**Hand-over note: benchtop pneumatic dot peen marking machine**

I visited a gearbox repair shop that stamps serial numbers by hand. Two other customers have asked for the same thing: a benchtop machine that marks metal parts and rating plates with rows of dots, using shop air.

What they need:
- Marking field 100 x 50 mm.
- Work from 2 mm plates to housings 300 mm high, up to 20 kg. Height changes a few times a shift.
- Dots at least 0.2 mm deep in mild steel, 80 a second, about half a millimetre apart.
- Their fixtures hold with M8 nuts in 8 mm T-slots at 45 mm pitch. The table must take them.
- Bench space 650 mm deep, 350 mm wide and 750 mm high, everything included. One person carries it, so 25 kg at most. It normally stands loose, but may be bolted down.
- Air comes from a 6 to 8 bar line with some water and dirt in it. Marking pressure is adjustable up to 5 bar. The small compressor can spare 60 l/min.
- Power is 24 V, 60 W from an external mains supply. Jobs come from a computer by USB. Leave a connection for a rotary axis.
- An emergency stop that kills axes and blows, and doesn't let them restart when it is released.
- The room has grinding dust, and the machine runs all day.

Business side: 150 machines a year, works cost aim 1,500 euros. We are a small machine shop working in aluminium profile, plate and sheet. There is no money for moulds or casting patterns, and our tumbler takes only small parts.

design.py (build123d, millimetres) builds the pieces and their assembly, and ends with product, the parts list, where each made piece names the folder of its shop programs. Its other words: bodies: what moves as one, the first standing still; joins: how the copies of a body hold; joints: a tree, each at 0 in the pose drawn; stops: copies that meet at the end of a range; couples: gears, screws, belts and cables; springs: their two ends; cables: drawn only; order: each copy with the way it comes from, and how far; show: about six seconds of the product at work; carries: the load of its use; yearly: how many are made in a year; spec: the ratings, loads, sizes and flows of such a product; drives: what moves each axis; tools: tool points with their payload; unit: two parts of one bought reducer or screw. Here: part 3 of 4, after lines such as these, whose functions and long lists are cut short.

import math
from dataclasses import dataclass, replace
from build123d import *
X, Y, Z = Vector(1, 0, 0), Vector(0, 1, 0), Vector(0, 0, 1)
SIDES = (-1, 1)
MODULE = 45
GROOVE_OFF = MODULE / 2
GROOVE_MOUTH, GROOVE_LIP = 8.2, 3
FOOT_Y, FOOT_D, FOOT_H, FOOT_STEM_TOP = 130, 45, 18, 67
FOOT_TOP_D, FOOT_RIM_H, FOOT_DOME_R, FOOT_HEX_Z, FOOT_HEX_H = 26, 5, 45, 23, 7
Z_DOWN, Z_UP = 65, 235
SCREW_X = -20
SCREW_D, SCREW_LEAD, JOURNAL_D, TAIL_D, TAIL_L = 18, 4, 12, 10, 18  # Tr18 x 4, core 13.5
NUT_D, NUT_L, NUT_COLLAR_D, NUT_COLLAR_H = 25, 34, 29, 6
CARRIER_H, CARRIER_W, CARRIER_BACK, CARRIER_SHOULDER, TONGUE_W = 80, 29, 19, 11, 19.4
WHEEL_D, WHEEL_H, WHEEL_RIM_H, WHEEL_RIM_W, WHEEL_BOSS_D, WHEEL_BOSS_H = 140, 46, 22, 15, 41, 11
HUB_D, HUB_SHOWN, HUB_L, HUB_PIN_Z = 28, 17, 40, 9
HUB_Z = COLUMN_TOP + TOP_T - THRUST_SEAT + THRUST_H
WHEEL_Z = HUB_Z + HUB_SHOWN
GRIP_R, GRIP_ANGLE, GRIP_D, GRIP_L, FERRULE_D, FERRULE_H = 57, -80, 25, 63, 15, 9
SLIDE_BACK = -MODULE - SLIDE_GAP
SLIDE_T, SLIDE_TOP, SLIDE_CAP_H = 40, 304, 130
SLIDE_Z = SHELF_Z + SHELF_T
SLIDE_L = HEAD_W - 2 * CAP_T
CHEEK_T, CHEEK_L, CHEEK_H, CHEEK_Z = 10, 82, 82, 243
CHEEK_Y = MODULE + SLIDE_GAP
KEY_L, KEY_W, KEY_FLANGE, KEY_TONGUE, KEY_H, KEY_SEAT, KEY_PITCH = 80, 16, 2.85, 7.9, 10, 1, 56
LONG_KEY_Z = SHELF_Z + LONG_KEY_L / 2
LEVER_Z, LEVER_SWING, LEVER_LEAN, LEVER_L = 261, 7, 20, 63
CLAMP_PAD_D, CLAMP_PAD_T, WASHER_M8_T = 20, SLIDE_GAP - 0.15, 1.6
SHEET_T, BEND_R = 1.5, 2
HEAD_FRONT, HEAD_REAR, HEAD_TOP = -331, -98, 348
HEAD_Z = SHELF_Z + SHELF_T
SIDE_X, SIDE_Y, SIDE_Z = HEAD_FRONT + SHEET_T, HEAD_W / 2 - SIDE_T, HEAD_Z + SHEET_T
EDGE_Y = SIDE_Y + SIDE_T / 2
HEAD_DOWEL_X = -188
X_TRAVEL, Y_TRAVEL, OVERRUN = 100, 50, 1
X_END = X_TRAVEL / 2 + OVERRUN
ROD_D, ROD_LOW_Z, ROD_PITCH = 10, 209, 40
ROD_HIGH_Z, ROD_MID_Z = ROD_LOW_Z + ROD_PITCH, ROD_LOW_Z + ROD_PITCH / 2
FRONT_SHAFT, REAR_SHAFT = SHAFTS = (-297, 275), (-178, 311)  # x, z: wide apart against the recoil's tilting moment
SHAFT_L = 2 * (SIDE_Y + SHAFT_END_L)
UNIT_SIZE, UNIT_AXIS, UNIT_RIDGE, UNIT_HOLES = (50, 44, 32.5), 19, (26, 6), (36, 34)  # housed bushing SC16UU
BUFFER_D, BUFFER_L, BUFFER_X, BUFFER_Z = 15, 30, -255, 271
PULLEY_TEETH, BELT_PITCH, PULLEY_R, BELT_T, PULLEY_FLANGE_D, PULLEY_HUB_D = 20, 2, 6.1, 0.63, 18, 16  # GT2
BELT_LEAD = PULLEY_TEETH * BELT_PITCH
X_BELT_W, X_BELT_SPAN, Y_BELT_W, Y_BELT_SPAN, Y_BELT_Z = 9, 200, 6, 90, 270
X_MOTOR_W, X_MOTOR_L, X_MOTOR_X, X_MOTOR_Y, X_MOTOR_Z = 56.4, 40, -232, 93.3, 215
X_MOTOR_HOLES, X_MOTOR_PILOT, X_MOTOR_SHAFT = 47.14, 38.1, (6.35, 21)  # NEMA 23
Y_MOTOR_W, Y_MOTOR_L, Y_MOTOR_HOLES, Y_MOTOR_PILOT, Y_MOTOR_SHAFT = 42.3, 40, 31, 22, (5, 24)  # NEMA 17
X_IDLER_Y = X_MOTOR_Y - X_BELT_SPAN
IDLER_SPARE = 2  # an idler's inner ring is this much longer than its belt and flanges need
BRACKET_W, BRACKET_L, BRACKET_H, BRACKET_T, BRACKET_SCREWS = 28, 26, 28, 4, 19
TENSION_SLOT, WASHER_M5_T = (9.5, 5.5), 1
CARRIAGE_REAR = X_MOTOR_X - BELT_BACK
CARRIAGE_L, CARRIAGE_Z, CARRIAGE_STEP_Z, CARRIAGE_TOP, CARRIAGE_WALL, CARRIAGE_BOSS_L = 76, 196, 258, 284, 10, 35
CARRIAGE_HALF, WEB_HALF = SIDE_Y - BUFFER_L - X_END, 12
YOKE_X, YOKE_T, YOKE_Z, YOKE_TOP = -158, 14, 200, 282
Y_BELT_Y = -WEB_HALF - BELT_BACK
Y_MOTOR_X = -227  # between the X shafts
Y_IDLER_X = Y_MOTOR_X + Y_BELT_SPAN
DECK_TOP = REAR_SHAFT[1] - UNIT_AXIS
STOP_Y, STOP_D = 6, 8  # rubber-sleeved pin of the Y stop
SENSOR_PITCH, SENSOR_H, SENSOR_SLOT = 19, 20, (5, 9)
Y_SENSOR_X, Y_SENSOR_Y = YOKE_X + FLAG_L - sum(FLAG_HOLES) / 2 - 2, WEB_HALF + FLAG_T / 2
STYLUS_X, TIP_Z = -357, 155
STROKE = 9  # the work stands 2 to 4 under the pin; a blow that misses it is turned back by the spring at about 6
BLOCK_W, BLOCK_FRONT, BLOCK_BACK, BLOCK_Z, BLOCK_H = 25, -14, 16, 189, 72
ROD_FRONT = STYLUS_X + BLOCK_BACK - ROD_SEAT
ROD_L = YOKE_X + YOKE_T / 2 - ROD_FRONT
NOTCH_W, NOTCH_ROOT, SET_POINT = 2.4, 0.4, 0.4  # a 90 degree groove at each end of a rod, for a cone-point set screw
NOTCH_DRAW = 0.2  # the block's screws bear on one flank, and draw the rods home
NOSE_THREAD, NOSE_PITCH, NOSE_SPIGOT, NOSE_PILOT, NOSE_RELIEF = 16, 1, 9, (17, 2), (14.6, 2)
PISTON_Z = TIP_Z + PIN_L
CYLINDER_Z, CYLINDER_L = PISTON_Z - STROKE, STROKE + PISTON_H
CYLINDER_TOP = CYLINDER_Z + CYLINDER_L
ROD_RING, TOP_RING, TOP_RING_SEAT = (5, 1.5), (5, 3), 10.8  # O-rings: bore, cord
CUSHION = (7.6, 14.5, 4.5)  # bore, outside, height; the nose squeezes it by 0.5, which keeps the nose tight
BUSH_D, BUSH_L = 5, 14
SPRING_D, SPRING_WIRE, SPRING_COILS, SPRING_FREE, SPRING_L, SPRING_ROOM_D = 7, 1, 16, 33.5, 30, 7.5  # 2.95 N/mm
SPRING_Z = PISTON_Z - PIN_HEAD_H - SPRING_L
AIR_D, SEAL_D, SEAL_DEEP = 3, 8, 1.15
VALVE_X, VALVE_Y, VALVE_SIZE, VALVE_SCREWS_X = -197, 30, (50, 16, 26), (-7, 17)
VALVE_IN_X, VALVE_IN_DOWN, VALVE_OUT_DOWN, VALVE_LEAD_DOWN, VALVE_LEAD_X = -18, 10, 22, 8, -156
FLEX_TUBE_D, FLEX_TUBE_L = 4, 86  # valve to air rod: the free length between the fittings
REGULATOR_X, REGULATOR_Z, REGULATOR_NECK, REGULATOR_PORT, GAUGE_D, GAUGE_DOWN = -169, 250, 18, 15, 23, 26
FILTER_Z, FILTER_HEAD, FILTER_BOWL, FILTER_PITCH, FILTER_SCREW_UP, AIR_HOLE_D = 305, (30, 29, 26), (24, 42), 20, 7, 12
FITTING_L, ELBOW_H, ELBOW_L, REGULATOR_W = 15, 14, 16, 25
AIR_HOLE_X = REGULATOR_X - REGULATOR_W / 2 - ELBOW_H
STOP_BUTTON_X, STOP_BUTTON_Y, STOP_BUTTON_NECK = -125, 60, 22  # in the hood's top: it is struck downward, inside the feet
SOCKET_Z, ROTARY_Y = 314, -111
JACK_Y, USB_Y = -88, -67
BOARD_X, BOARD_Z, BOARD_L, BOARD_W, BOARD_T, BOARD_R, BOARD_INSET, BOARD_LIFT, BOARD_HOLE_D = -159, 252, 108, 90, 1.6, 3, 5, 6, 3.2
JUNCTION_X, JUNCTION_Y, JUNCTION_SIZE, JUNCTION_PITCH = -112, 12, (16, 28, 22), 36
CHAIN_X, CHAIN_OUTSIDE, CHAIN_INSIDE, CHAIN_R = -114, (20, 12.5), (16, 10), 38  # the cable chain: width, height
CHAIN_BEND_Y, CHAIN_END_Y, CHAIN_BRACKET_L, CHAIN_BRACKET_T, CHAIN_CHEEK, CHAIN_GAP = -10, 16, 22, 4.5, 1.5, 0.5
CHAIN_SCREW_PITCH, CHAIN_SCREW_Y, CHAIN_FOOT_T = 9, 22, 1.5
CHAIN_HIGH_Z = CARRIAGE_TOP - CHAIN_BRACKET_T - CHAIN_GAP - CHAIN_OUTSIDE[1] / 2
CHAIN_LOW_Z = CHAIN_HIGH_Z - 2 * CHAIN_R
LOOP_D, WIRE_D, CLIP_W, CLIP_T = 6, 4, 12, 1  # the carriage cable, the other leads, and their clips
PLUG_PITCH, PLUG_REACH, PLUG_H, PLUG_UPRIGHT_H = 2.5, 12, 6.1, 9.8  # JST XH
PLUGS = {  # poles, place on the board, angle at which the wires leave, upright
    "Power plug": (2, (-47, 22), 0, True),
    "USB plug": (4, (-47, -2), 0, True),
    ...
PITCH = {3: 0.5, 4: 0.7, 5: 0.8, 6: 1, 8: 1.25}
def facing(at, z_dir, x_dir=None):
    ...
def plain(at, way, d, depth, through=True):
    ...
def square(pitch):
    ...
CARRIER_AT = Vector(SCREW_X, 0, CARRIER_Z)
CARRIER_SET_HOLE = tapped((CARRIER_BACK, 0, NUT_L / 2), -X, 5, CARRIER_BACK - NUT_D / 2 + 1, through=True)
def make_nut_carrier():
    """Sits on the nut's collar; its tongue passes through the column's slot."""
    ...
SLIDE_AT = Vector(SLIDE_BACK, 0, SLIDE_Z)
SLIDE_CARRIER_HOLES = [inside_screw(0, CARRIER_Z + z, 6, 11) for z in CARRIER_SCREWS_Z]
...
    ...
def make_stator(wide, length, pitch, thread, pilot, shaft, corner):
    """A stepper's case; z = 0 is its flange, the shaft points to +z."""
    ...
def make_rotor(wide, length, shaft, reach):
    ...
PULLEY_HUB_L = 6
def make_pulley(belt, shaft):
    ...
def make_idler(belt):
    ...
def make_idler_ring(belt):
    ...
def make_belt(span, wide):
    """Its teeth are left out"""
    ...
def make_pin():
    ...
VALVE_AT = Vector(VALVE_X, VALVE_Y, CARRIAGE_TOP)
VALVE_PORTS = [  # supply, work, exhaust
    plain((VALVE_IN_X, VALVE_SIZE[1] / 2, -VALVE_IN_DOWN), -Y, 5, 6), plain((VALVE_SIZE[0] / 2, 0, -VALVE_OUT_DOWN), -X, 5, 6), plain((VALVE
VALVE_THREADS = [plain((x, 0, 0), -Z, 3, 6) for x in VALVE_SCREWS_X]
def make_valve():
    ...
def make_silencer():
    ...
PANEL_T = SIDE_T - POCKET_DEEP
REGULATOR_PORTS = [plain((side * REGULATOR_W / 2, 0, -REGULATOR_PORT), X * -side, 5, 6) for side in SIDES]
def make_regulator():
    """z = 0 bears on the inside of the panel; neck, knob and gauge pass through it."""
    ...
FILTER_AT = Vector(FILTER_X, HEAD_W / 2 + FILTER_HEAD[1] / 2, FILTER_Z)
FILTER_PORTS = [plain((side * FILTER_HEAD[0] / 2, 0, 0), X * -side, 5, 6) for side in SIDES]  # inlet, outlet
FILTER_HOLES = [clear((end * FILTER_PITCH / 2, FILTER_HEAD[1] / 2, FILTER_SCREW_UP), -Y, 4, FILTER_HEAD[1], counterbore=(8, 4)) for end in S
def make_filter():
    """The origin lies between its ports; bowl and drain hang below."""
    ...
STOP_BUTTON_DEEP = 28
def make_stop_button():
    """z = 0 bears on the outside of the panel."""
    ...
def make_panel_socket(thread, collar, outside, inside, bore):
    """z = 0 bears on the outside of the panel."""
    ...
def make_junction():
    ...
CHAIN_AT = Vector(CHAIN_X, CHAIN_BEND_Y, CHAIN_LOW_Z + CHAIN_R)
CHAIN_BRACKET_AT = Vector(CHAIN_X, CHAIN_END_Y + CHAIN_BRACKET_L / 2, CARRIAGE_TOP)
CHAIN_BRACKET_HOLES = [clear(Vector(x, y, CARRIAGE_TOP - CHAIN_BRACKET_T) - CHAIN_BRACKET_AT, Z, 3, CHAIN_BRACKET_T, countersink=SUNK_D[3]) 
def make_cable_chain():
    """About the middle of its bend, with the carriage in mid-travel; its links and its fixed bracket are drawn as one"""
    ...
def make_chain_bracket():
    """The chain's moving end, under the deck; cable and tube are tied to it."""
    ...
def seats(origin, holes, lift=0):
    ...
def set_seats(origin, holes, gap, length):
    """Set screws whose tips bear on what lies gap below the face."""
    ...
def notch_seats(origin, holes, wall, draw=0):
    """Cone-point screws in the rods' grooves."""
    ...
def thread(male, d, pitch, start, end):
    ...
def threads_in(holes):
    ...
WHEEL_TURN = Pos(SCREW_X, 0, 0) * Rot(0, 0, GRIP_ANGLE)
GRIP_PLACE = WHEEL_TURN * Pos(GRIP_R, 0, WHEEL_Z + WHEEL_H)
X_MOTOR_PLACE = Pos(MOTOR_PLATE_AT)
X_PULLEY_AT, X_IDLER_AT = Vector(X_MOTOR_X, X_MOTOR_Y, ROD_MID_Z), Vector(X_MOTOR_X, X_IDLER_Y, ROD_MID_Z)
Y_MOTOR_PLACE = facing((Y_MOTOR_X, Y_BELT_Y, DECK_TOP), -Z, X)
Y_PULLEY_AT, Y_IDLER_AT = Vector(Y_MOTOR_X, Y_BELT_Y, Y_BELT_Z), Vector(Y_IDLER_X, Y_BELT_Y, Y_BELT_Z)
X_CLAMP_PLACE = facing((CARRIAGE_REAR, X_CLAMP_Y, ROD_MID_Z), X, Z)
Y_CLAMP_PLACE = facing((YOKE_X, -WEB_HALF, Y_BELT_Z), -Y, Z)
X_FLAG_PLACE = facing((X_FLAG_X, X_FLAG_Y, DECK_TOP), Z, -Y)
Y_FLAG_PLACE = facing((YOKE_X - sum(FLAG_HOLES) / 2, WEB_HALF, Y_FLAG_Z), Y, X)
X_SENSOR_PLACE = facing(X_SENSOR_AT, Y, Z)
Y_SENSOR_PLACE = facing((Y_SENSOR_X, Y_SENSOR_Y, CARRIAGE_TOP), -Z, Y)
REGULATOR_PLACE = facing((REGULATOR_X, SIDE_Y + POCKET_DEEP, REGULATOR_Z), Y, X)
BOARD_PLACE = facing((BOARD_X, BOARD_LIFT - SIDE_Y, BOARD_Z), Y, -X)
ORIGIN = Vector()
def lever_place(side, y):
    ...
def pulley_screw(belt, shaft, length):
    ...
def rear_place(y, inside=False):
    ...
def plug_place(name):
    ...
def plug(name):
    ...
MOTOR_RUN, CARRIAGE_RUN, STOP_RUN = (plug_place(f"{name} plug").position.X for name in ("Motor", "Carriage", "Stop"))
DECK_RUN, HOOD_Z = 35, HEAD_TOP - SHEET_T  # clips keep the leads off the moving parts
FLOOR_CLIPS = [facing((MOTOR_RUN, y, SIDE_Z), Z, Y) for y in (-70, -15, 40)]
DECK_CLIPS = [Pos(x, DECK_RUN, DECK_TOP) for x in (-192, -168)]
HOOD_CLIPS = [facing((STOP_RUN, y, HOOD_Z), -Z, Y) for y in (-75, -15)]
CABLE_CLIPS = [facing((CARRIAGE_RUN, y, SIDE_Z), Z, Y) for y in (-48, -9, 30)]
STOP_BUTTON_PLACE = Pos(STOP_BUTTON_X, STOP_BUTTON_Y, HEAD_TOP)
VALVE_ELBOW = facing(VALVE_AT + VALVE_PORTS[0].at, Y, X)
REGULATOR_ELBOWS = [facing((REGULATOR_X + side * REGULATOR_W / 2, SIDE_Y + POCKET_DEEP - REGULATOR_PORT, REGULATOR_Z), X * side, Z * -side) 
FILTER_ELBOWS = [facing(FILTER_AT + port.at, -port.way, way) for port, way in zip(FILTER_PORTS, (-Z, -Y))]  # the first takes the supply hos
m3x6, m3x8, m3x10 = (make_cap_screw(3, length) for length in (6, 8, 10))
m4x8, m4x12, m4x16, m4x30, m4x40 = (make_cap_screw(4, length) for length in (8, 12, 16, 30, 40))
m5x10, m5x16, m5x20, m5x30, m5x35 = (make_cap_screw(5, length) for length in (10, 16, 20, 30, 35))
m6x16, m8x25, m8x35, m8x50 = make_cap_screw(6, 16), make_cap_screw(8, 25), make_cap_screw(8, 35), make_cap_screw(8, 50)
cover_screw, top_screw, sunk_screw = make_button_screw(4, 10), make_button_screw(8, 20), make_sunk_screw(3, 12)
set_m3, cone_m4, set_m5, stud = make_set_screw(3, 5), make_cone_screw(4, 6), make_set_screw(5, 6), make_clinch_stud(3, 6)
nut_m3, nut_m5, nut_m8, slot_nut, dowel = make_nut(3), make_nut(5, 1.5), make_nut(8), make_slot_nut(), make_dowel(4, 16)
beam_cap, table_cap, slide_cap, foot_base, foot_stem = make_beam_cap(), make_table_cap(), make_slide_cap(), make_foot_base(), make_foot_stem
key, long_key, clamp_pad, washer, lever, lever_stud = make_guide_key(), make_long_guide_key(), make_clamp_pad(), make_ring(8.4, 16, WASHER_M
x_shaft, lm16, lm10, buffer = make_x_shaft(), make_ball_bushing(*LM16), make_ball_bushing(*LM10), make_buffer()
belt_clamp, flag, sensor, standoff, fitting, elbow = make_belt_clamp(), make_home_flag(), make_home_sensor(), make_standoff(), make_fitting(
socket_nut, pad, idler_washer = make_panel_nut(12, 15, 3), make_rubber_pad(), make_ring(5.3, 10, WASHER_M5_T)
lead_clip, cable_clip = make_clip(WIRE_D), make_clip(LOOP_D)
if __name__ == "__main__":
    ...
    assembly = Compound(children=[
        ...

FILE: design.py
        WHEEL_TURN * Pos(0, 0, SCREW_Z) * make_lead_screw(),  # Lead screw-1
        WHEEL_TURN * Pos(0, 0, HUB_Z) * make_wheel_hub(),  # Handwheel hub-1
        WHEEL_TURN * Pos(0, 0, WHEEL_Z) * make_handwheel(),  # Handwheel-1
        WHEEL_TURN * facing((-HUB_D / 2, 0, HUB_Z + HUB_PIN_Z), X) * make_dowel(CROSS_PIN_D, HUB_D),  # Cross pin-1
        GRIP_PLACE * make_grip_pin(),  # Grip pin-1
        GRIP_PLACE * Pos(0, 0, FERRULE_H) * make_grip(),  # Grip-1
        Pos(CARRIER_AT) * make_lead_nut(),  # Lead nut-1
        Pos(CARRIER_AT) * make_nut_carrier(),  # Nut carrier-1
        *[place * set_m5 for place in set_seats(CARRIER_AT, [CARRIER_SET_HOLE], CARRIER_BACK - NUT_D / 2, 6)],  # Nut set screw
        Pos(SLIDE_AT) * make_slide_beam(),  # Slide beam-1
        *[facing((SLIDE_BACK - SLIDE_T / 2, side * SLIDE_L / 2, SLIDE_Z + CHAMBER_Z), Y * side, X * -side) * slide_cap for side in SIDES],  # Slide cap
        *[place * m6x16 for place in seats(SLIDE_AT, SLIDE_CARRIER_HOLES)],  # Carrier screw
        Pos(cheek_at(-1)) * make_right_cheek(),  # Right cheek-1
        Pos(cheek_at(1)) * make_left_cheek(),  # Left cheek-1
        *[place * m5x16 for place in seats(SLIDE_AT, SLIDE_CHEEK_HOLES)],  # Cheek screw
        *[facing((SLIDE_BACK - KEY_SEAT, side * GROOVE_OFF, LONG_KEY_Z), X, Z) * long_key for side in SIDES],  # Long guide key
        *[facing((-GROOVE_OFF, side * (CHEEK_Y + KEY_SEAT), CHEEK_Z), Y * -side, Z) * key for side in SIDES],  # Guide key
        *[place * m4x12 for place in seats(SLIDE_AT, SLIDE_KEY_HOLES)],  # Key screw
        *[place * m4x12 for side in SIDES for place in seats(cheek_at(side), cheek_holes(side)["key"])],  # Key screw
        *[facing((GROOVE_OFF, side * (MODULE - GROOVE_LIP), LEVER_Z), Y * side, Z) * slot_nut for side in SIDES],  # Slot nut
        *[lever_place(side, CHEEK_Y - CLAMP_PAD_T) * clamp_pad for side in SIDES],  # Clamp pad
        *[lever_place(side, CHEEK_Y + CHEEK_T) * washer for side in SIDES],  # Lever washer
        *[lever_place(side, CHEEK_Y + CHEEK_T + WASHER_M8_T) * lever_stud for side in SIDES],  # Lever stud
        *[lever_place(side, CHEEK_Y + CHEEK_T + WASHER_M8_T) * lever for side in SIDES],  # Clamp lever
        Pos(SHELF_AT) * make_shelf(),  # Shelf-1
        *[place * m5x16 for place in seats(SHELF_AT, SHELF_BEAM_HOLES)],  # Shelf screw
        *[place * m5x20 for place in seats(SHELF_AT, SHELF_HEAD_HOLES)],  # Head screw
        Pos(side_at(-1)) * make_right_side_plate(),  # Right side plate-1
        Pos(side_at(1)) * make_left_side_plate(),  # Left side plate-1
        *[facing((HEAD_DOWEL_X, side * EDGE_Y, SIDE_Z + 8), -Z) * dowel for side in SIDES],  # Head dowel
        Pos(COVER_AT) * make_hood(),  # Hood-1
        Pos(COVER_AT) * make_front_panel(),  # Front panel-1
        Pos(COVER_AT) * make_floor_panel(),  # Floor panel-1
        *[place * cover_screw for place in seats(COVER_AT, HOOD_HOLES + FRONT_FLANGE_HOLES + FLOOR_REAR_HOLES)],  # Cover screw
        *[place * m5x10 for place in seats(COVER_AT, FLOOR_FRONT_HOLES)],  # Floor screw
        *[facing((x, -SHAFT_L / 2, z), Y) * x_shaft for x, z in SHAFTS],  # X shaft
        *[place * cover_screw for place in seats(side_at(1), side_holes(1)["shaft screw"])],  # Shaft screw
        *[facing((BUFFER_X, side * SIDE_Y, BUFFER_Z), Y * -side) * buffer for side in SIDES],  # X buffer
        Pos(MOTOR_PLATE_AT) * make_motor_plate(),  # Motor plate-1
        *[place * m4x12 for place in seats(side_at(1), side_holes(1)["motor"])],  # Motor plate screw
        X_MOTOR_PLACE * make_stator(X_MOTOR_W, X_MOTOR_L, X_MOTOR_HOLES, 4, X_MOTOR_PILOT, X_MOTOR_SHAFT[0], 2),  # X motor-1
        X_MOTOR_PLACE * make_rotor(X_MOTOR_W, X_MOTOR_L, *X_MOTOR_SHAFT),  # X motor rotor-1
        *[place * m4x12 for place in seats(MOTOR_PLATE_AT, MOTOR_PLATE_HOLES)],  # X motor screw
        Pos(X_PULLEY_AT) * make_pulley(X_BELT_W, X_MOTOR_SHAFT[0]),  # X pulley-1
        Pos(X_PULLEY_AT) * pulley_screw(X_BELT_W, X_MOTOR_SHAFT[0], 5) * set_m3,  # Pulley set screw-1
        Pos(BRACKET_AT) * make_idler_bracket(),  # Idler bracket-1
        *[place * m4x8 for place in seats(BRACKET_AT, BRACKET_HOLES)],  # Bracket screw
        Pos(X_IDLER_AT) * make_idler(X_BELT_W),  # X idler-1
        Pos(X_IDLER_AT) * make_idler_ring(X_BELT_W),  # X idler ring-1
        Pos(X_IDLER_AT + Z * (X_BELT_W / 2 + IDLER_SPARE)) * m5x30,  # X idler screw-1
        Pos(X_MOTOR_X, X_IDLER_Y, BRACKET_AT.Z) * idler_washer,  # Idler washer-1
        facing((X_MOTOR_X, X_IDLER_Y, BRACKET_AT.Z - BRACKET_T), -Z) * idler_washer,  # Idler washer-2
        facing((X_MOTOR_X, X_IDLER_Y, BRACKET_AT.Z - BRACKET_T - WASHER_M5_T), -Z, Y) * nut_m5,  # Idler nut-1
        facing(X_IDLER_AT, Z, Y) * make_belt(X_BELT_SPAN, X_BELT_W),  # X belt-1
        X_SENSOR_PLACE * sensor,  # Home sensor-1
        Y_SENSOR_PLACE * sensor,  # Home sensor-2
        *[place * Pos(end * SENSOR_PITCH / 2, 0, 3) * m3x8 for place in (X_SENSOR_PLACE, Y_SENSOR_PLACE) for end in SIDES],  # Sensor screw
        Pos(CARRIAGE_AT) * make_carriage(),  # Carriage-1
        *[facing((FRONT_SHAFT[0], side * CARRIAGE_HALF, FRONT_SHAFT[1]), Y * -side) * lm16 for side in SIDES],  # X bushing
        Pos(REAR_SHAFT[0], 0, DECK_TOP) * make_bushing_unit(),  # X bushing unit-1
        *[Pos(REAR_SHAFT[0] + x, y, DECK_TOP + UNIT_SIZE[2]) * m4x40 for x, y in UNIT_SCREWS],  # Unit screw
        *[facing((x, 0, z), way) * lm10 for x, way in ((CARRIAGE_REAR - CARRIAGE_L, X), (CARRIAGE_REAR, -X)) for z in (ROD_LOW_Z, ROD_HIGH_Z)],  # Y bushing
        *[place * belt_clamp for place in (X_CLAMP_PLACE, Y_CLAMP_PLACE)],  # Belt clamp
        *[place * seat * m3x10 for place in (X_CLAMP_PLACE, Y_CLAMP_PLACE) for seat in seats(ORIGIN, CLAMP_HOLES)],  # Clamp screw
        *[place * flag for place in (X_FLAG_PLACE, Y_FLAG_PLACE)],  # Home flag
        *[place * seat * m3x6 for place in (X_FLAG_PLACE, Y_FLAG_PLACE) for seat in seats(ORIGIN, FLAG_SCREW_HOLES)],  # Flag screw
        Pos(DECK_AT) * make_deck(),  # Deck-1
        *[place * m4x16 for place in seats(DECK_AT, DECK_SCREW_HOLES)],  # Deck screw
        Y_MOTOR_PLACE * make_stator(Y_MOTOR_W, Y_MOTOR_L, Y_MOTOR_HOLES, 3, Y_MOTOR_PILOT, Y_MOTOR_SHAFT[0], 4),  # Y motor-1
        Y_MOTOR_PLACE * make_rotor(Y_MOTOR_W, Y_MOTOR_L, *Y_MOTOR_SHAFT),  # Y motor rotor-1
        *[place * sunk_screw for place in seats(DECK_AT, DECK_MOTOR_HOLES)],  # Y motor screw
        facing(Y_PULLEY_AT, -Z, X) * make_pulley(Y_BELT_W, Y_MOTOR_SHAFT[0]),  # Y pulley-1
        facing(Y_PULLEY_AT, -Z, X) * pulley_screw(Y_BELT_W, Y_MOTOR_SHAFT[0], 5) * set_m3,  # Pulley set screw-2
        Pos(Y_IDLER_AT) * make_idler(Y_BELT_W),  # Y idler-1
        Pos(Y_IDLER_AT) * make_idler_ring(Y_BELT_W),  # Y idler ring-1
        Pos(Y_IDLER_X, Y_BELT_Y, CARRIAGE_TOP - SPACER_L) * make_idler_spacer(),  # Idler spacer-1
        facing(Y_IDLER_AT - Z * (Y_BELT_W / 2 + IDLER_SPARE), -Z) * m5x35,  # Y idler screw-1
        Pos(Y_IDLER_X, Y_BELT_Y, DECK_TOP) * idler_washer,  # Idler washer-3
        Pos(Y_IDLER_X, Y_BELT_Y, DECK_TOP + WASHER_M5_T) * nut_m5,  # Idler nut-2
        Pos(Y_PULLEY_AT) * make_belt(Y_BELT_SPAN, Y_BELT_W),  # Y belt-1
        Pos(JUNCTION_X, JUNCTION_Y, DECK_TOP) * make_junction(),  # Junction block-1
        *[Pos(JUNCTION_X, JUNCTION_Y + end * JUNCTION_PITCH / 2, DECK_TOP + 3) * m3x8 for end in SIDES],  # Junction screw
        Pos(VALVE_AT) * make_valve(),  # Valve-1
        *[place * m3x10 for place in seats(DECK_AT, DECK_VALVE_HOLES)],  # Valve screw
        VALVE_ELBOW * elbow,  # Elbow-1
        VALVE_PORTS[1].seat(VALVE_AT) * fitting,  # Fitting-1
        VALVE_PORTS[2].seat(VALVE_AT) * make_silencer(),  # Silencer-1
        facing((ROD_FRONT, 0, ROD_LOW_Z), X) * make_lower_rod(),  # Lower rod-1
        facing((ROD_FRONT, 0, ROD_HIGH_Z), X) * make_air_rod(),  # Air rod-1
        facing((ROD_FRONT, 0, ROD_HIGH_Z), X) * make_rod_liner(),  # Rod liner-1
        facing((ROD_FRONT + ROD_L, 0, ROD_HIGH_Z), X) * fitting,  # Fitting-2
        Pos(YOKE_AT) * make_yoke(),  # Yoke-1
        *[place * cone_m4 for place in notch_seats(YOKE_AT, YOKE_SET_HOLES, WEB_HALF - ROD_D / 2)],  # Yoke set screw
        Pos(YOKE_X, STOP_Y, YOKE_TOP - 8) * dowel,  # Stop pin-1
        Pos(YOKE_X, STOP_Y, YOKE_TOP) * make_ring(3.5, STOP_D, 8),  # Y buffer-1
        Pos(BLOCK_AT) * make_stylus_block(),  # Stylus block-1

        *[place * cone_m4 for place in notch_seats(BLOCK_AT, BLOCK_SET_HOLES, (BLOCK_W - ROD_D) / 2, NOTCH_DRAW)],  # Block set screw
        facing((ROD_FRONT - SEAL_DEEP / 2, 0, ROD_HIGH_Z), X) * make_o_ring(*ROD_RING),  # Rod seal-1
        Pos(STYLUS_X, 0, CYLINDER_TOP + TOP_RING[1] / 2) * make_o_ring(*TOP_RING),  # Upper cushion-1
        Pos(STYLUS_X, 0, CYLINDER_Z) * make_cylinder(),  # Cylinder-1
        Pos(STYLUS_X, 0, CYLINDER_Z - CUSHION[2]) * make_ring(*CUSHION),  # Lower cushion-1
        Pos(BLOCK_AT) * make_nose(),  # Nose-1
        Pos(STYLUS_X, 0, SPRING_Z - BUSH_L) * make_guide_bush(),  # Guide bush-1
        Pos(STYLUS_X, 0, SPRING_Z) * make_return_spring(),  # Return spring-1
        Pos(STYLUS_X, 0, PISTON_Z) * make_piston(),  # Piston-1
        Pos(STYLUS_X, 0, TIP_Z) * make_pin(),  # Marking pin-1
        REGULATOR_PLACE * make_regulator(),  # Regulator-1
        REGULATOR_PLACE * Pos(0, 0, PANEL_T) * make_panel_nut(REGULATOR_NECK, 22, 5),  # Regulator nut-1
        *[place * elbow for place in REGULATOR_ELBOWS + FILTER_ELBOWS],  # Elbow
        Pos(FILTER_AT) * make_filter(),  # Air filter-1
        *[place * m4x30 for place in seats(FILTER_AT, FILTER_HOLES)],  # Filter screw
        STOP_BUTTON_PLACE * make_stop_button(),  # Stop button-1
        STOP_BUTTON_PLACE * facing((0, 0, -SHEET_T), -Z) * make_panel_nut(STOP_BUTTON_NECK, 26, 5),  # Stop button nut-1
        rear_place(ROTARY_Y) * make_panel_socket(12, 16, 22, 14, 8.2),  # Rotary socket-1
        rear_place(USB_Y) * make_panel_socket(12, 16, 2, 14, 8.6),  # USB socket-1
        *[rear_place(y, True) * socket_nut for y in (ROTARY_Y, USB_Y)],  # Socket nut
        rear_place(JACK_Y) * make_panel_socket(8, 10, 2, 13, 5.6),  # Power jack-1
        rear_place(JACK_Y, True) * make_panel_nut(8, 11, 2),  # Jack nut-1
        Pos(CHAIN_AT) * make_cable_chain(),  # Cable chain-1
        *[Pos(x, y, HEAD_Z) * stud for x, y in CHAIN_STUDS],  # Chain stud
        *[Pos(x, y, SIDE_Z + CHAIN_FOOT_T) * nut_m3 for x, y in CHAIN_STUDS],  # Chain nut
        Pos(CHAIN_BRACKET_AT) * make_chain_bracket(),  # Chain bracket-1
        *[place * sunk_screw for place in seats(CHAIN_BRACKET_AT, CHAIN_BRACKET_HOLES)],  # Chain screw
        *[place * lead_clip for place in FLOOR_CLIPS],  # Floor clip
        *[place * lead_clip for place in DECK_CLIPS],  # Deck clip
        *[place * lead_clip for place in HOOD_CLIPS],  # Hood clip
        *[place * cable_clip for place in CABLE_CLIPS],  # Cable clip
        BOARD_PLACE * make_control_board(),  # Control board-1
        plug("Power plug"),  # Power plug-1
        plug("USB plug"),  # USB plug-1
        plug("Rotary plug"),  # Rotary plug-1
        plug("Carriage plug"),  # Carriage plug-1
        plug("Sensor plug"),  # Sensor plug-1
        plug("Stop plug"),  # Stop plug-1
        plug("Motor plug"),  # Motor plug-1
        *[BOARD_PLACE * Pos(x, y, -BOARD_LIFT) * standoff for x, y in BOARD_HOLES],  # Standoff
        *[BOARD_PLACE * Pos(x, y, BOARD_T) * m3x6 for x, y in BOARD_HOLES],  # Board screw
    ])


# ================================================================ product
def copies(name, *numbers):
    """One number: copies 1 to that number; two: from the first to the second."""
    first, last = (1, *numbers)[-2:] if numbers else (1, 1)
    return [f"{name}-{k}" for k in range(first, last + 1)]


def one(*names):
    return [f"{name}-1" for name in names]


def made(folder, material, finish, **more):
    return {"folder": folder, "material": material, "finish": finish, **more}


def bought(name, finish, material, grams, *threads):
    return {"bought": name, "finish": finish, "material": material, "grams": grams, **({"threads": list(threads)} if threads else {})}


def along_z(male, d, pitch, start, end):
    return thread(male, d, pitch, (0, 0, start), (0, 0, end))


def motor_threads(pitch, size):
    return threads_in([plain((x, y, 0), -Z, size, size + 2) for x, y in square(pitch)])


def pulley_thread(belt, shaft):
    z = -belt / 2 - 1.5 - PULLEY_HUB_L / 2
    return thread(False, 3, PITCH[3], (PULLEY_HUB_D / 2, 0, z), (shaft / 2, 0, z))


def put(names, way=None, travel=0, **more):
    names = [names] if isinstance(names, str) else names
    return {"put": names, **({"from": list(way), "travel": travel} if way is not None else {}), **more}


def group(name, *steps):
    return {"group": name, "steps": list(steps)}


def joint(name, kind, on, moves, at, axis, span=None, **more):
    return {"name": name, "type": kind, "on": on, "moves": moves, "at": list(at), "axis": list(axis), **({"range": list(span)} if span else {}), **more}


PLATE, PROFILE, SHEET, SHAFTING = "aluminium 6061-T6", "aluminium 6063-T6", "aluminium 5052-H32", "hardened shaft steel"
SILVER, DARK, RED, GREY, BLACK = "aluminium", "black anodised aluminium", "#ee2d22 paint", "#767d76 plastic", "black plastic"
LEAD_SCREW = "lead screw Tr18x4, rolled, ends machined, with bronze nut"
HANDWHEEL = "solid handwheel 140, bore 12 H7, with steel hub"
GRIP = "revolving handle 25 x 63, M8"
LEVER = "adjustable clamp lever 63, M8 x 25"
FOOT = "levelling foot 45, M8 x 45"
THRUST = "thrust ball bearing 51101, 12 x 26 x 9"
X_MOTOR = "stepper motor NEMA 23 x 40, 1.8 deg, 0.55 N m, 1.2 A, flange tapped M4"
Y_MOTOR = "stepper motor NEMA 17 x 40, 1.8 deg, 0.4 N m, 1.2 A"
X_IDLER, Y_IDLER = (f"idler GT2, 20 teeth, for {wide} mm belt, with ball bearings, bore 5" for wide in (X_BELT_W, Y_BELT_W))
M5_PORT = along_z(True, 5, PITCH[5], 0, -4)
CONE_SCREW = "set screw ISO 4027 M4 x 6, cone point"
STANDARD = {
    "ISO4762 M3x6": ("Flag screw", "Board screw"), "ISO4762 M3x8": ("Sensor screw", "Junction screw"), "ISO4762 M3x10": ("Clamp screw", "Valve screw"),
    "ISO4762 M4x8": ("Bracket screw",), "ISO4762 M4x12": ("Key screw", "Motor plate screw", "X motor screw"), "ISO4762 M4x16": ("Deck screw",), "ISO4762 M4x30": ("Filter screw",), "ISO4762 M4x40": ("Unit screw",),
    "ISO4762 M5x10": ("Floor screw",), "ISO4762 M5x16": ("Cheek screw", "Shelf screw"), "ISO4762 M5x20": ("Head screw",), "ISO4762 M5x30": ("X idler screw",), "ISO4762 M5x35": ("Y idler screw",),
    "ISO4762 M6x16": ("Foot bearing screw", "Carrier screw"), "ISO4762 M8x25": ("Crossbar screw",), "ISO4762 M8x35": ("Table screw",), "ISO4762 M8x50": ("Column screw",),
    "ISO7380 M4x10": ("Cover screw", "Shaft screw"), "ISO7380 M8x20": ("Top plate screw",), "ISO10642 M3x12": ("Y motor screw", "Chain screw"),
    "ISO4026 M3x5": ("Pulley set screw",), "ISO4026 M5x6": ("Nut set screw",), "STUD M3x6": ("Chain stud",), "ISO4032 M3": ("Chain nut",),
    "ISO7040 M5": ("Idler nut",), "ISO7089 M5": ("Idler washer",), "ISO4032 M8": ("Foot nut",), "ISO7089 M8": ("Lever washer",), "ISO2338 4x16": ("Head dowel", "Stop pin"),
    "JACK 5.5x2.1": ("Power jack",), "ORING 5x1.5": ("Rod seal",), "ORING 5x3": ("Upper cushion",),
}

BRIGHT = ("Cover screw", "Shaft screw", "Floor screw", "Head screw", "Table screw", "Top plate screw", "Filter screw", "Crossbar screw")


def cable(d, finish, *points):
    return {"d": d, "finish": finish, "through": [[body, list(at), list(way)] for body, at, way in points]}


def at_plug(name, leaving):
    """Where a cable leaves or enters one of the board's plugs."""
    place, upright = plug_place(name), PLUGS[name][3]
    mouth, root = ((place * Pos(*p)).position for p in (((0, 0, PLUG_UPRIGHT_H), (0, 0, 0)) if upright else ((PLUG_REACH, 0, PLUG_H / 2), (0, 0, PLUG_H / 2))))
    return ("head", mouth, (mouth - root).normalized() * (1 if leaving else -1))


def at_elbow(body, place, leaving):
    """Where a tube leaves or enters an elbow."""
    mouth, root = ((place * Pos(x, 0, ELBOW_H)).position for x in (ELBOW_L, 0))
    return (body, mouth, (mouth - root).normalized() * (1 if leaving else -1))


def through_chain(x):
    """From the chain's fixed bracket round its bend to the moving one."""
    end = CHAIN_END_Y + CHAIN_BRACKET_L
    return [("head", (x, end, CHAIN_LOW_Z), -Y), ("head", (x, CHAIN_BEND_Y, CHAIN_LOW_Z), -Y), ("head", (x, CHAIN_BEND_Y - CHAIN_R, CHAIN_AT.Z), Z),
            ("head", (x, CHAIN_BEND_Y, CHAIN_HIGH_Z), Y), ("carriage", (x, end, CHAIN_HIGH_Z), Y)]


def rolling_loop(fixed, moving, length):
    """A U of this length between two fittings that both open toward +x; its bend rolls at half the Y axis's speed."""
    span = Vector(0, moving.Y - fixed.Y, moving.Z - fixed.Z)
    r = span.length / 2
    bend = Vector((length - math.pi * r + fixed.X + moving.X) / 2, fixed.Y, fixed.Z)
    return [("carriage", fixed, X), ("carriage", bend, X), ("carriage", bend + span / 2 + X * r, span.normalized()), ("stylus", bend + span, -X), ("stylus", moving, -X)]


WIRE, TUBE = "#3a3a3a rubber", "#2f7fd0 plastic"
WIRE_LIFT, LOOP_LIFT = WIRE_D / 2 + CLIP_T, LOOP_D / 2 + CLIP_T
FLOOR_RUN, LOOP_RUN, HOOD_RUN, DECK_RUN_Z = SIDE_Z + WIRE_LIFT, SIDE_Z + LOOP_LIFT, HOOD_Z - WIRE_LIFT, DECK_TOP + WIRE_LIFT
JUNCTION_FRONT, JUNCTION_SIDE = JUNCTION_X - JUNCTION_SIZE[0] / 2, JUNCTION_Y + JUNCTION_SIZE[1] / 2
TUBE_LANE, CABLE_LANE = (CHAIN_X + side * CHAIN_INSIDE[0] / 4 for side in SIDES)
CABLES = [
    cable(WIRE_D, WIRE, ("head", (HEAD_REAR - 13, JACK_Y, SOCKET_Z), -X), ("head", (-139, -91, 294), -Z), ("head", (-126, -91, 275), X * 5 - Z), at_plug("Power plug", False)),
    cable(WIRE_D, WIRE, ("head", (HEAD_REAR - 14, USB_Y, SOCKET_Z), -X), ("head", (-146, -86, 296), -Z * 3 - Y), ("head", (-147, -90, 270), -Z), ("head", (-127, -90, 250), X),
          at_plug("USB plug", False)),
    cable(WIRE_D, WIRE, ("head", (HEAD_REAR - 14, ROTARY_Y, SOCKET_Z), -X), at_plug("Rotary plug", False)),
    cable(2.5, WIRE, ("head", X_SENSOR_AT + Vector(3.5, 8, 0), X), at_plug("Sensor plug", False)),
    cable(WIRE_D, WIRE, at_plug("Motor plug", True), ("head", (MOTOR_RUN, -98, FLOOR_RUN), Y), ("head", (MOTOR_RUN, 60, FLOOR_RUN), Y), ("head", (MOTOR_RUN + 3, 78, 194), Y),
          ("head", (X_MOTOR_X + X_MOTOR_W / 2, X_MOTOR_Y, 197), -X)),
    cable(WIRE_D, WIRE, at_plug("Stop plug", True), ("head", (STOP_RUN, -111, HOOD_RUN - 20), Z), ("head", (STOP_RUN, -91, HOOD_RUN), Y), ("head", (STOP_RUN, 0, HOOD_RUN), Y),
          ("head", (STOP_BUTTON_X, STOP_BUTTON_Y - 10, HEAD_TOP - STOP_BUTTON_DEEP + 6), Y)),
    cable(LOOP_D, WIRE, at_plug("Carriage plug", True), ("head", (CARRIAGE_RUN, -55, LOOP_RUN), Y), ("head", (CARRIAGE_RUN, 38, LOOP_RUN), Y), ("head", (-138, 66, LOOP_RUN), X), *through_chain(CABLE_LANE),
          ("carriage", (CABLE_LANE, 57, DECK_TOP), Z), ("carriage", (CABLE_LANE, 38, DECK_TOP + 19), -Y), ("carriage", (CABLE_LANE, JUNCTION_SIDE, DECK_TOP + 18), -Y)),
    cable(WIRE_D, WIRE, ("carriage", (Y_MOTOR_X, Y_BELT_Y + Y_MOTOR_W / 2, DECK_TOP + 8), Y), ("carriage", (-203, DECK_RUN, DECK_RUN_Z), X), ("carriage", (-155, DECK_RUN, DECK_RUN_Z), X),
          ("carriage", (JUNCTION_FRONT, JUNCTION_Y + 10, DECK_TOP + 6), X)),
    cable(2.5, WIRE, ("carriage", (Y_SENSOR_X, Y_SENSOR_Y, CARRIAGE_TOP), Z), ("carriage", (Y_SENSOR_X, Y_SENSOR_Y, DECK_TOP), Z), ("carriage", (JUNCTION_FRONT, JUNCTION_Y - 4, DECK_TOP + 11), X)),
    cable(2.5, WIRE, ("carriage", VALVE_AT + Vector(VALVE_SIZE[0] / 2, 0, -VALVE_LEAD_DOWN), X), ("carriage", (VALVE_LEAD_X, VALVE_Y, CARRIAGE_TOP + 3), Z),
          ("carriage", (VALVE_LEAD_X + 14, VALVE_Y - 2, DECK_TOP + 15), X), ("carriage", (JUNCTION_FRONT, JUNCTION_Y + 4, DECK_TOP + 15), X)),
    cable(6, TUBE, at_elbow("head", FILTER_ELBOWS[1], True), ("head", (AIR_HOLE_X, 112, FILTER_Z - 18.5), -Z), at_elbow("head", REGULATOR_ELBOWS[0], False)),
    cable(6, TUBE, at_elbow("head", REGULATOR_ELBOWS[1], True), ("head", (-130, 86, 211), X - Y * 2), *through_chain(TUBE_LANE),
          ("carriage", (TUBE_LANE - 19, 57, CHAIN_HIGH_Z), -X), at_elbow("carriage", VALVE_ELBOW, False)),
    cable(FLEX_TUBE_D, TUBE, *rolling_loop(VALVE_AT + VALVE_PORTS[1].at + X * FITTING_L, Vector(ROD_FRONT + ROD_L + FITTING_L, 0, ROD_HIGH_Z), FLEX_TUBE_L)),
]

product = {
    "name": "Benchtop pneumatic dot peen marking machine",
    "yearly": 150,
    "pieces": {
        "Base beam": made("base_beam", PROFILE, SILVER),
        "Crossbar": made("crossbar", PLATE, SILVER),
        "Table": made("table", PROFILE, SILVER),
        "Column": made("column", PROFILE, SILVER),
        "Top plate": made("top_plate", PLATE, SILVER),
        "Foot bearing": made("foot_bearing", "acetal (POM)", BLACK),
        "Nut carrier": made("nut_carrier", PLATE, SILVER),
        "Slide beam": made("slide_beam", PLATE, SILVER),
        "Slide cap": made("slide_cap", "PA12", "#9a9e99 plastic"),
        "Guide key": made("guide_key", "acetal (POM)", "white plastic"),
        "Long guide key": made("long_guide_key", "acetal (POM)", "white plastic"),
        "Right cheek": made("right_cheek", PLATE, SILVER),
        "Left cheek": made("left_cheek", PLATE, SILVER),
        "Clamp pad": made("clamp_pad", "brass C360", "brass"),
        "Shelf": made("shelf", PLATE, SILVER),
        "Right side plate": made("right_side_plate", PLATE, SILVER),
        "Left side plate": made("left_side_plate", PLATE, SILVER),
        "Hood": made("hood", SHEET, RED),
        "Front panel": made("front_panel", SHEET, RED),
        "Floor panel": made("floor_panel", SHEET, RED),
        "X shaft": made("x_shaft", SHAFTING, "steel"),
        "Motor plate": made("motor_plate", PLATE, SILVER),
        "Idler bracket": made("idler_bracket", PLATE, SILVER),
        "Carriage": made("carriage", PLATE, DARK),
        "Belt clamp": made("belt_clamp", PLATE, SILVER),
        "Home flag": made("home_flag", "stainless steel 304", "stainless steel"),
        "Deck": made("deck", PLATE, SILVER),
        "Idler spacer": made("idler_spacer", PLATE, SILVER),
        "Yoke": made("yoke", PLATE, SILVER),
        "Lower rod": made("lower_rod", SHAFTING, "steel"),
        "Air rod": made("air_rod", SHAFTING, "steel"),
        "Rod liner": made("rod_liner", "brass C260", "brass"),
        "Stylus block": made("stylus_block", PLATE, SILVER, threads=[along_z(False, NOSE_THREAD, NOSE_PITCH, BLOCK_REGISTER.depth, BLOCK_THREAD_L)]),
        "Nose": made("nose", "stainless steel 303", "stainless steel", threads=[along_z(True, NOSE_THREAD, NOSE_PITCH, NOSE_SPIGOT, RELIEF_TOP)]),
        "Cylinder": made("cylinder", "phosphor bronze", "bronze"),
        "Guide bush": made("guide_bush", "phosphor bronze", "bronze"),
        "Piston": made("piston", "stainless steel 420", "stainless steel"),
        "Return spring": made("return_spring", "spring steel", "steel"),
        "Control board": made("control_board", "FR4", "green plastic"),
        **{name: {"bought": size, **({"finish": "zinc steel"} if name in BRIGHT else {})} for size, names in STANDARD.items() for name in names},
        "Beam cap": bought("end cap for profile 45 x 90, with ribbed pegs", GREY, "PA6", 16),
        "Table cap": bought("end cap for profile 32 x 180, with ribbed pegs, notched at the slots", GREY, "PA6", 19),
        "Rubber pad": bought("self-adhesive polyurethane bumper 16 x 8", "clear", "TPU", 1.7),
        "Slot nut": bought("slot nut M8 for groove 8", "zinc steel", "steel", 12, along_z(False, 8, PITCH[8], 0, -SLOT_NUT_T)),
        "Foot base": bought(FOOT, GREY, "PA6", 28),
        "Foot stem": bought(FOOT, "zinc steel", "steel", 26, along_z(True, 8, PITCH[8], FOOT_HEX_Z + FOOT_HEX_H, FOOT_STEM_TOP)),
        "Thrust housing washer": bought(THRUST, "steel", "steel", 11),
        "Thrust shaft washer": bought(THRUST, "steel", "steel", 11),
        "Top bush": bought("wrapped plain bush 12 x 14 x 8, PTFE-lined", "bronze", "steel", 2.5),
        "Cross pin": bought("hardened dowel pin ISO 8734, 4 x 28", "steel", "hardened steel", 2.8),
        "Lead screw": bought(LEAD_SCREW, "steel", "steel", 700),
        "Lead nut": bought(LEAD_SCREW, "bronze", "bronze", 110),
        "Handwheel": bought(HANDWHEEL, BLACK, "bakelite", 290, thread(False, 8, PITCH[8], (GRIP_R, 0, WHEEL_H), (GRIP_R, 0, WHEEL_H - 14))),
        "Handwheel hub": bought(HANDWHEEL, "zinc steel", "steel", 150),
        "Grip pin": bought(GRIP, "zinc steel", "steel", 50, along_z(True, 8, PITCH[8], 0, -10)),
        "Grip": bought(GRIP, BLACK, "bakelite", 28),
        "Lever stud": bought(LEVER, "zinc steel", "steel", 50, along_z(True, 8, PITCH[8], 0, -25)),
        "Clamp lever": bought(LEVER, "black paint", "zinc", 85),
        "X bushing": bought("linear ball bushing LM16UU, 16 x 28 x 37", "steel", "steel", 69),
        "X bushing unit": bought("housed linear ball bushing SC16UU, for shaft 16", SILVER, "aluminium", 195),
        **{name: bought(CONE_SCREW, "zinc steel", "steel", 0.35, along_z(True, 4, PITCH[4], 0, (4 - SET_POINT) / 2 - 6)) for name in ("Block set screw", "Yoke set screw")},
        "Y bushing": bought("linear ball bushing LM10UU, 10 x 19 x 29", "steel", "steel", 29),
        "X buffer": bought("polyurethane buffer 15 x 30, 90 Shore A, M4 stud", "black rubber", "TPU", 9, along_z(True, 4, PITCH[4], 0, -5)),
        "Y buffer": bought("rubber sleeve 3.5 x 8 x 8", "black rubber", "rubber NBR", 1),
        "Lower cushion": bought("polyurethane buffer ring 7.6 x 14.5 x 4.5", "black rubber", "TPU", 0.65),
        "X motor": bought(X_MOTOR, "black paint", "steel", 350, *motor_threads(X_MOTOR_HOLES, 4)),
        "X motor rotor": bought(X_MOTOR, "steel", "steel", 120),
        "Y motor": bought(Y_MOTOR, "black paint", "steel", 215, *motor_threads(Y_MOTOR_HOLES, 3)),
        "Y motor rotor": bought(Y_MOTOR, "steel", "steel", 65),
        "X pulley": bought("toothed pulley GT2, 20 teeth, for 9 mm belt, bore 6.35", SILVER, "aluminium", 6, pulley_thread(X_BELT_W, X_MOTOR_SHAFT[0])),
        "Y pulley": bought("toothed pulley GT2, 20 teeth, for 6 mm belt, bore 5", SILVER, "aluminium", 6, pulley_thread(Y_BELT_W, Y_MOTOR_SHAFT[0])),
        "X idler": bought(X_IDLER, SILVER, "aluminium", 3),
        "X idler ring": bought(X_IDLER, "steel", "steel", 3),
        "Y idler": bought(Y_IDLER, SILVER, "aluminium", 3),
        "Y idler ring": bought(Y_IDLER, "steel", "steel", 2),
        "X belt": bought(f"toothed belt GT2, {2 * X_BELT_SPAN + BELT_LEAD} long, {X_BELT_W} mm wide", "black rubber", "rubber CR", 6),
        "Y belt": bought(f"toothed belt GT2, {2 * Y_BELT_SPAN + BELT_LEAD} long, {Y_BELT_W} mm wide", "black rubber", "rubber CR", 2),
        "Home sensor": bought("slotted optical home switch, 5 to 24 V, NPN output, with lead", BLACK, "PC", 3),
        "Marking pin": bought("carbide marking pin 3 x 56, 60 deg point ground to a 0.1 flat, with head 7 x 3", "steel", "tungsten carbide", 6.3),
        "Valve": bought("3/2 fast solenoid valve, normally closed, M5, 100 l/min, 2 ms, 24 V 3 W", BLACK, "aluminium", 60, *threads_in(VALVE_PORTS + VALVE_THREADS)),
        "Fitting": bought("push-in fitting M5, 4 mm tube", "nickel", "brass", 4, M5_PORT),
        "Elbow": bought("push-in swivel elbow M5, 6 mm tube", BLACK, "brass", 6, M5_PORT),
        "Silencer": bought("sintered silencer M5", "bronze", "bronze", 2, M5_PORT),
        "Air filter": bought("miniature air filter 5 um, with water trap and drain, M5, 10 bar", BLACK, "aluminium", 70, *threads_in(FILTER_PORTS)),
        "Regulator": bought("miniature pressure regulator with gauge, 0.5 to 5 bar, M5, panel mount", BLACK, "zinc", 85, along_z(True, REGULATOR_NECK, 1, 0, 12), *threads_in(REGULATOR_PORTS)),
        "Regulator nut": bought("panel nut M18 x 1", BLACK, "PA6", 2, along_z(False, REGULATOR_NECK, 1, 0, 5)),
        "Stop button": bought("emergency stop button 22 mm, latching, two normally closed contacts, 24 V 6 A", "red plastic", "PA6", 35, along_z(True, STOP_BUTTON_NECK, 1, 0, -14)),
        "Stop button nut": bought("panel nut M22 x 1", BLACK, "PA6", 2, along_z(False, STOP_BUTTON_NECK, 1, 0, 5)),
        "Rotary socket": bought("panel socket M12, 5 pins, for the rotary axis", "nickel", "brass", 18, along_z(True, 12, 1, 0, -8)),
        "USB socket": bought("round panel socket USB-C, M12, with lead", BLACK, "PA6", 8, along_z(True, 12, 1, 0, -8)),
        "Socket nut": bought("panel nut M12 x 1", "nickel", "brass", 2, along_z(False, 12, 1, 0, 3)),
        "Jack nut": bought("panel nut M8 x 1", "nickel", "brass", 1, along_z(False, 8, 1, 0, 2)),
        "Junction block": bought("terminal block, 9 ways, with cable grip", GREY, "PA6", 12),
        **{name: bought(f"connector JST XH, {poles} poles, 3 A, header with plug", "white plastic", "PA6", 0.4 * poles) for name, (poles, *_) in PLUGS.items()},
        "Cable chain": bought("cable chain, 10 x 16 inside, bend radius 38, 9 links, with fixed end bracket", BLACK, "PA6", 20),
        "Chain bracket": bought("moving end bracket for cable chain 10 x 16, with tie comb", BLACK, "PA6", 3),
        **{name: bought(f"self-adhesive cable clip for {WIRE_D} mm cable", "white plastic", "PA6", 0.3) for name in ("Floor clip", "Deck clip", "Hood clip")},
        "Cable clip": bought(f"self-adhesive cable clip for {LOOP_D} mm cable", "white plastic", "PA6", 0.4),
        "Standoff": bought("hexagon standoff M3 x 6, male and female", "brass", "brass", 1.3, along_z(True, 3, PITCH[3], 0, -5), along_z(False, 3, PITCH[3], BOARD_LIFT, BOARD_LIFT - 5.2)),
    },
    # Each belt is listed with the body that carries its wheels, though it runs with its clamp, and the cable chain with the head, though it rolls with its bracket
    "bodies": {
        "stand": one("Base beam"),
        "handwheel": one("Lead screw", "Handwheel hub", "Handwheel", "Cross pin", "Grip pin") + copies("Thrust shaft washer", 2),
        "grip": one("Grip"),
        "head": one("Lead nut", "Nut carrier", "Nut set screw", "Slide beam", "Right cheek", "Left cheek", "Shelf", "Right side plate", "Left side plate", "Hood", "Front panel", "Floor panel",
                    "Motor plate", "X motor", "Idler bracket", "X idler ring", "X idler screw", "Idler nut", "X belt", "Home sensor", "Regulator", "Regulator nut", "Stop button", "Stop button nut",
                    "Rotary socket", "USB socket", "Power jack", "Jack nut", "Air filter", "Control board", "Cable chain", *PLUGS)
        + copies("Slide cap", 2) + copies("Carrier screw", 2) + copies("Cheek screw", 6) + copies("Long guide key", 2) + copies("Guide key", 2) + copies("Key screw", 8) + copies("Slot nut", 5, 6) + copies("Clamp pad", 2)
        + copies("Lever washer", 2) + copies("Shelf screw", 8) + copies("Head screw", 2) + copies("Head dowel", 2) + copies("Cover screw", 10) + copies("Floor screw", 2) + copies("X shaft", 2)
        + copies("X buffer", 2) + copies("Motor plate screw", 2) + copies("X motor screw", 4) + copies("Bracket screw", 2) + copies("Sensor screw", 2) + copies("Elbow", 2, 5)
        + copies("Socket nut", 2) + copies("Standoff", 4) + copies("Board screw", 4) + copies("Shaft screw", 2) + copies("Idler washer", 2) + copies("Filter screw", 2)
        + copies("Chain stud", 2) + copies("Chain nut", 2) + copies("Floor clip", len(FLOOR_CLIPS)) + copies("Cable clip", len(CABLE_CLIPS)) + copies("Hood clip", len(HOOD_CLIPS)),
        "right lever": one("Lever stud", "Clamp lever"),
        "left lever": ["Lever stud-2", "Clamp lever-2"],
        "X rotor": one("X motor rotor", "X pulley", "Pulley set screw"),
        "X idler": one("X idler"),
        "carriage": one("Carriage", "Belt clamp", "Home flag", "Deck", "Y motor", "Y idler ring", "Idler spacer", "Y idler screw", "Y belt", "Valve", "Elbow", "Fitting", "Silencer", "Junction block")
        + one("X bushing unit", "Chain bracket") + copies("Unit screw", 4) + copies("Chain screw", 2) + copies("Deck clip", len(DECK_CLIPS))
        + ["Home sensor-2", "Idler washer-3", "Idler nut-2"] + copies("X bushing", 2) + copies("Y bushing", 4) + copies("Clamp screw", 2) + copies("Flag screw", 2) + copies("Deck screw", 4)
        + copies("Y motor screw", 4) + copies("Valve screw", 2) + copies("Junction screw", 2) + copies("Sensor screw", 3, 4),
        "Y rotor": one("Y motor rotor", "Y pulley") + ["Pulley set screw-2"],
        "Y idler": one("Y idler"),
        "stylus": one("Lower rod", "Air rod", "Rod liner", "Yoke", "Stop pin", "Y buffer", "Stylus block", "Rod seal", "Upper cushion", "Cylinder", "Lower cushion", "Nose", "Guide bush")
        + ["Fitting-2", "Belt clamp-2", "Home flag-2"] + copies("Yoke set screw", 2) + copies("Block set screw", 2) + copies("Clamp screw", 3, 4) + copies("Flag screw", 3, 4),
        "striker": one("Piston", "Marking pin", "Return spring"),  # the spring keeps the pin's head against the piston
    },
    # The strikes shake the head: the screws that clamp metal go in with medium thread lock.
    # Lead nut, ball bushings, cylinder and the X shafts' right ends are set with retaining compound, liner and slide caps with epoxy; pads and clips are self-adhesive.
    "joins": [
        ["Beam cap-1", "Base beam-1", "press"],
        *[[pad, "Crossbar-1", "glue"] for pad in copies("Rubber pad", 2)],
        *[[cap, "Table-1", "press"] for cap in copies("Table cap", 2)],
        *[[cap, "Slide beam-1", "glue"] for cap in copies("Slide cap", 2)],
        ["Top bush-1", "Top plate-1", "press"], ["Lead nut-1", "Nut carrier-1", "glue"],
        ["Cross pin-1", "Lead screw-1", "press"], ["Cross pin-1", "Handwheel hub-1", "press"],
        *[[shaft, "Right side plate-1", "glue"] for shaft in copies("X shaft", 2)],
        ["Head dowel-1", "Right side plate-1", "press"], ["Head dowel-2", "Left side plate-1", "press"],
        *[[bushing, "Carriage-1", "glue"] for bushing in copies("X bushing", 2) + copies("Y bushing", 4)],
        ["Stop pin-1", "Yoke-1", "press"], ["Y buffer-1", "Stop pin-1", "press"],
        ["Rod liner-1", "Air rod-1", "glue"], ["Guide bush-1", "Nose-1", "press"], ["Cylinder-1", "Stylus block-1", "glue"],
        *[[name, "Control board-1", "solder"] for name in one(*PLUGS)],  # only the header is soldered, and its plug pulls out; the two are one piece
        *[[clip, "Floor panel-1", "glue"] for clip in copies("Floor clip", len(FLOOR_CLIPS)) + copies("Cable clip", len(CABLE_CLIPS))],
        *[[clip, "Deck-1", "glue"] for clip in copies("Deck clip", len(DECK_CLIPS))], *[[clip, "Hood-1", "glue"] for clip in copies("Hood clip", len(HOOD_CLIPS))],
        *[[stud, "Floor panel-1", "press"] for stud in copies("Chain stud", 2)],
        ["Upper cushion-1", "Stylus block-1", "press"],
    ],
    "joints": [
        joint("handwheel", "hinge", "stand", "handwheel", (SCREW_X, 0, SCREW_Z), -Z, (-Z_DOWN * 360 / SCREW_LEAD, Z_UP * 360 / SCREW_LEAD), after={"right lever": 90, "left lever": 90}, holds_by=one("Lead nut", "Lead screw")),
        joint("grip", "hinge", "handwheel", "grip", GRIP_PLACE.position, Z),
        joint("Z", "slide", "stand", "head", (0, 0, CHEEK_Z), Z, (-Z_DOWN, Z_UP), holds_by=one("Lead nut", "Lead screw")),
        # A quarter turn frees the slide; turned further, a lever screws out of its slot nut
        *[joint(name, "screw", "head", name, (GROOVE_OFF, side * CHEEK_Y, LEVER_Z), Y * side, (0, 90), pitch=PITCH[8]) for name, side in (("right lever", -1), ("left lever", 1))],
        joint("X", "slide", "head", "carriage", (FRONT_SHAFT[0], 0, FRONT_SHAFT[1]), Y, (-X_END, X_END)),
        joint("X motor", "hinge", "head", "X rotor", X_PULLEY_AT, -Z),
        joint("X idler", "hinge", "head", "X idler", X_IDLER_AT, -Z),
        joint("Y", "slide", "carriage", "stylus", (CARRIAGE_REAR - CARRIAGE_L / 2, 0, ROD_MID_Z), -X, (-OVERRUN, Y_TRAVEL + OVERRUN)),
        joint("Y motor", "hinge", "carriage", "Y rotor", Y_PULLEY_AT, Z),
        joint("Y idler", "hinge", "carriage", "Y idler", Y_IDLER_AT, Z),
        joint("strike", "slide", "stylus", "striker", (STYLUS_X, 0, PISTON_Z), -Z, (0, STROKE)),
    ],
    "stops": [
        {"joint": "Z", "at": -Z_DOWN, "between": one("Lead nut", "Foot bearing")}, {"joint": "Z", "at": Z_UP, "between": one("Nut carrier", "Column")},
        {"joint": "X", "at": -X_END, "between": one("Carriage", "X buffer")}, {"joint": "X", "at": X_END, "between": ["Carriage-1", "X buffer-2"]},
        {"joint": "Y", "at": -OVERRUN, "between": one("Y buffer", "Deck")}, {"joint": "Y", "at": Y_TRAVEL + OVERRUN, "between": one("Y buffer", "Deck")},
        {"joint": "strike", "at": 0, "between": one("Piston", "Upper cushion")}, {"joint": "strike", "at": STROKE, "between": one("Piston", "Lower cushion")},
    ],
    "couples": [
        {"follows": "Z", "drive": "handwheel", "ratio": SCREW_LEAD / 360, "between": one("Lead nut", "Lead screw"), "unit": True},
        {"follows": "X motor", "drive": "X", "ratio": 360 / BELT_LEAD, "between": one("X pulley", "Belt clamp"), "belt": "X belt-1"},
        {"follows": "X idler", "drive": "X motor", "between": one("X idler", "X pulley"), "belt": "X belt-1"},
        {"follows": "Y motor", "drive": "Y", "ratio": 360 / BELT_LEAD, "between": ["Y pulley-1", "Belt clamp-2"], "belt": "Y belt-1"},
        {"follows": "Y idler", "drive": "Y motor", "between": one("Y idler", "Y pulley"), "belt": "Y belt-1"},
    ],
    "springs": [{"copy": "Return spring-1", "from": ["stylus", [STYLUS_X, 0, SPRING_Z]], "to": ["striker", [STYLUS_X, 0, SPRING_Z + SPRING_L]]}],
    # Rails: +24V, 2.5 A from the external 230 V supply by the power jack, through fuse F1 and diode D1. +3V3, 0.1 A from converter U4.
    # VMOT, 24 V, 2.3 A from +24V through switch Q2, which raises it in 6 ms, and the stop button's first contact.
    # Stop button: stop plug, 4 cores. Its first contact opens VMOT, its second turns Q2 off; both drivers, the valve and the rotary axis go dead, and stay so until the computer arms latch Q3 again.
    # X motor: driver U2, motor plug, 4 cores. Y motor: driver U3, carriage plug 1 to 4. Valve: switch Q1 on VMOT, released against 32 V, carriage plug 5 and 6.
    # Y home sensor: input PA1, carriage plug 7 to 9. X home sensor: input PA0, sensor plug; both on VMOT. Computer: USB plug.
    # The carriage cable, 9 x 0.25 mm2 and rated for chains at 5 d, runs through the cable chain to the junction block, which feeds Y motor, valve and Y sensor.
    # Rotary axis: VMOT, 0.6 A through fuse F2, with step, direction and enable on the rotary plug.
    # Air: oil-free, 48 l/min plus leakage, through filter and regulator to 5 bar at most; 6 mm tube through the cable chain to the valve. The filtered exhaust keeps dust out of the head.
    # Polyurethane tube 4 x 2.5 goes on to the air rod in a rolling loop, which bends on 14 mm or more over the whole Y travel.
    "cables": CABLES,
    "drives": [
        {"joint": "X", "by": one("X motor", "X motor rotor"), "rated": 50, "peak": 85, "speed": 80},
        {"joint": "Y", "by": one("Y motor", "Y motor rotor"), "rated": 40, "peak": 60, "speed": 80},
        {"joint": "strike", "by": one("Cylinder", "Piston"), "rated": 39, "peak": 39, "speed": 1200},  # 5 bar on the piston; the spring takes 10 N of it at the top, and 19 N at the work
    ],
    "tools": [{"on": "Marking pin-1", "at": [STYLUS_X, 0, TIP_Z], "payload_kg": 0}],
    "carries": [{"on": ["Table-1"], "newtons": 200}],
    "spec": {"grams": 18500, "volts": 24, "watts": 60,
             # The flow is the passage behind the valve, whose inside isn't drawn
             "flows": [{"of": "air", "bar": 5, "in": [ROD_FRONT + ROD_L + FITTING_L - 2, 0, ROD_HIGH_Z], "out": [STYLUS_X, 0, CYLINDER_TOP + TOP_RING[1] / 2], "bore": 2}]},

    # The belts are endless, and are slipped over their wheels with the idlers slack, not threaded
    "order": [
        group("base",
              put("Base beam-1"), put(copies("Slot nut", 3, 4), -X, 150), put(copies("Slot nut", 2), -X, 60), put("Table-1", Z, 20), put(copies("Table screw", 4), Z, 40),
              put("Table cap-1", -Y, 15), put("Table cap-2", Y, 15), put("Beam cap-1", -X, 15), put("Crossbar-1", X, 15), put(copies("Crossbar screw", 2), X, 35), put(copies("Rubber pad", 2), -Z, 10),
              put("Foot bearing-1", Z, 10), put("Foot bearing screw-1", -Z, 65),
              group("right foot", put(one("Foot base", "Foot stem")), put("Foot nut-1", Z, 25)), put("@right foot", -Z, 20),
              group("left foot", put(["Foot base-2", "Foot stem-2"]), put("Foot nut-2", Z, 25)), put("@left foot", -Z, 20)),
        put("@base"),
        group("column",
              put("Column-1"),
              group("screw", put(one("Lead screw", "Lead nut")), put("Nut carrier-1", Z, 420), put("Nut set screw-1", X, 12)),
              put("@screw", path=[[7, 0, 0], [0, 0, 470]]), put(copies("Slot nut", 5, 6), Z, 290),
              put(["Thrust housing washer-2", "Thrust shaft washer-2"], Z, 70), group("top", put("Top plate-1"), put("Top bush-1", -Z, 20)),
              put("@top", Z, 65), put(copies("Top plate screw", 4), Z, 25), put(one("Thrust housing washer", "Thrust shaft washer"), Z, 55)),
        put("@column", Z, 60), put(copies("Column screw", 4), -Z, 70),
        put(one("Handwheel", "Handwheel hub"), Z, 45), put("Cross pin-1", (GRIP_PLACE.position - Vector(SCREW_X, 0, GRIP_PLACE.position.Z)).normalized(), 32), put(one("Grip pin", "Grip"), Z, 15),
        group("slide", put("Slide beam-1"), put(copies("Long guide key", 2), X, 10), put(copies("Key screw", 4), -X, 55), put("Shelf-1", -Z, 10), put(copies("Shelf screw", 8), -Z, 25),
              put("Slide cap-1", -Y, 12), put("Slide cap-2", Y, 12)),
        put("@slide", -X, 20), put(copies("Carrier screw", 2), -X, 60),
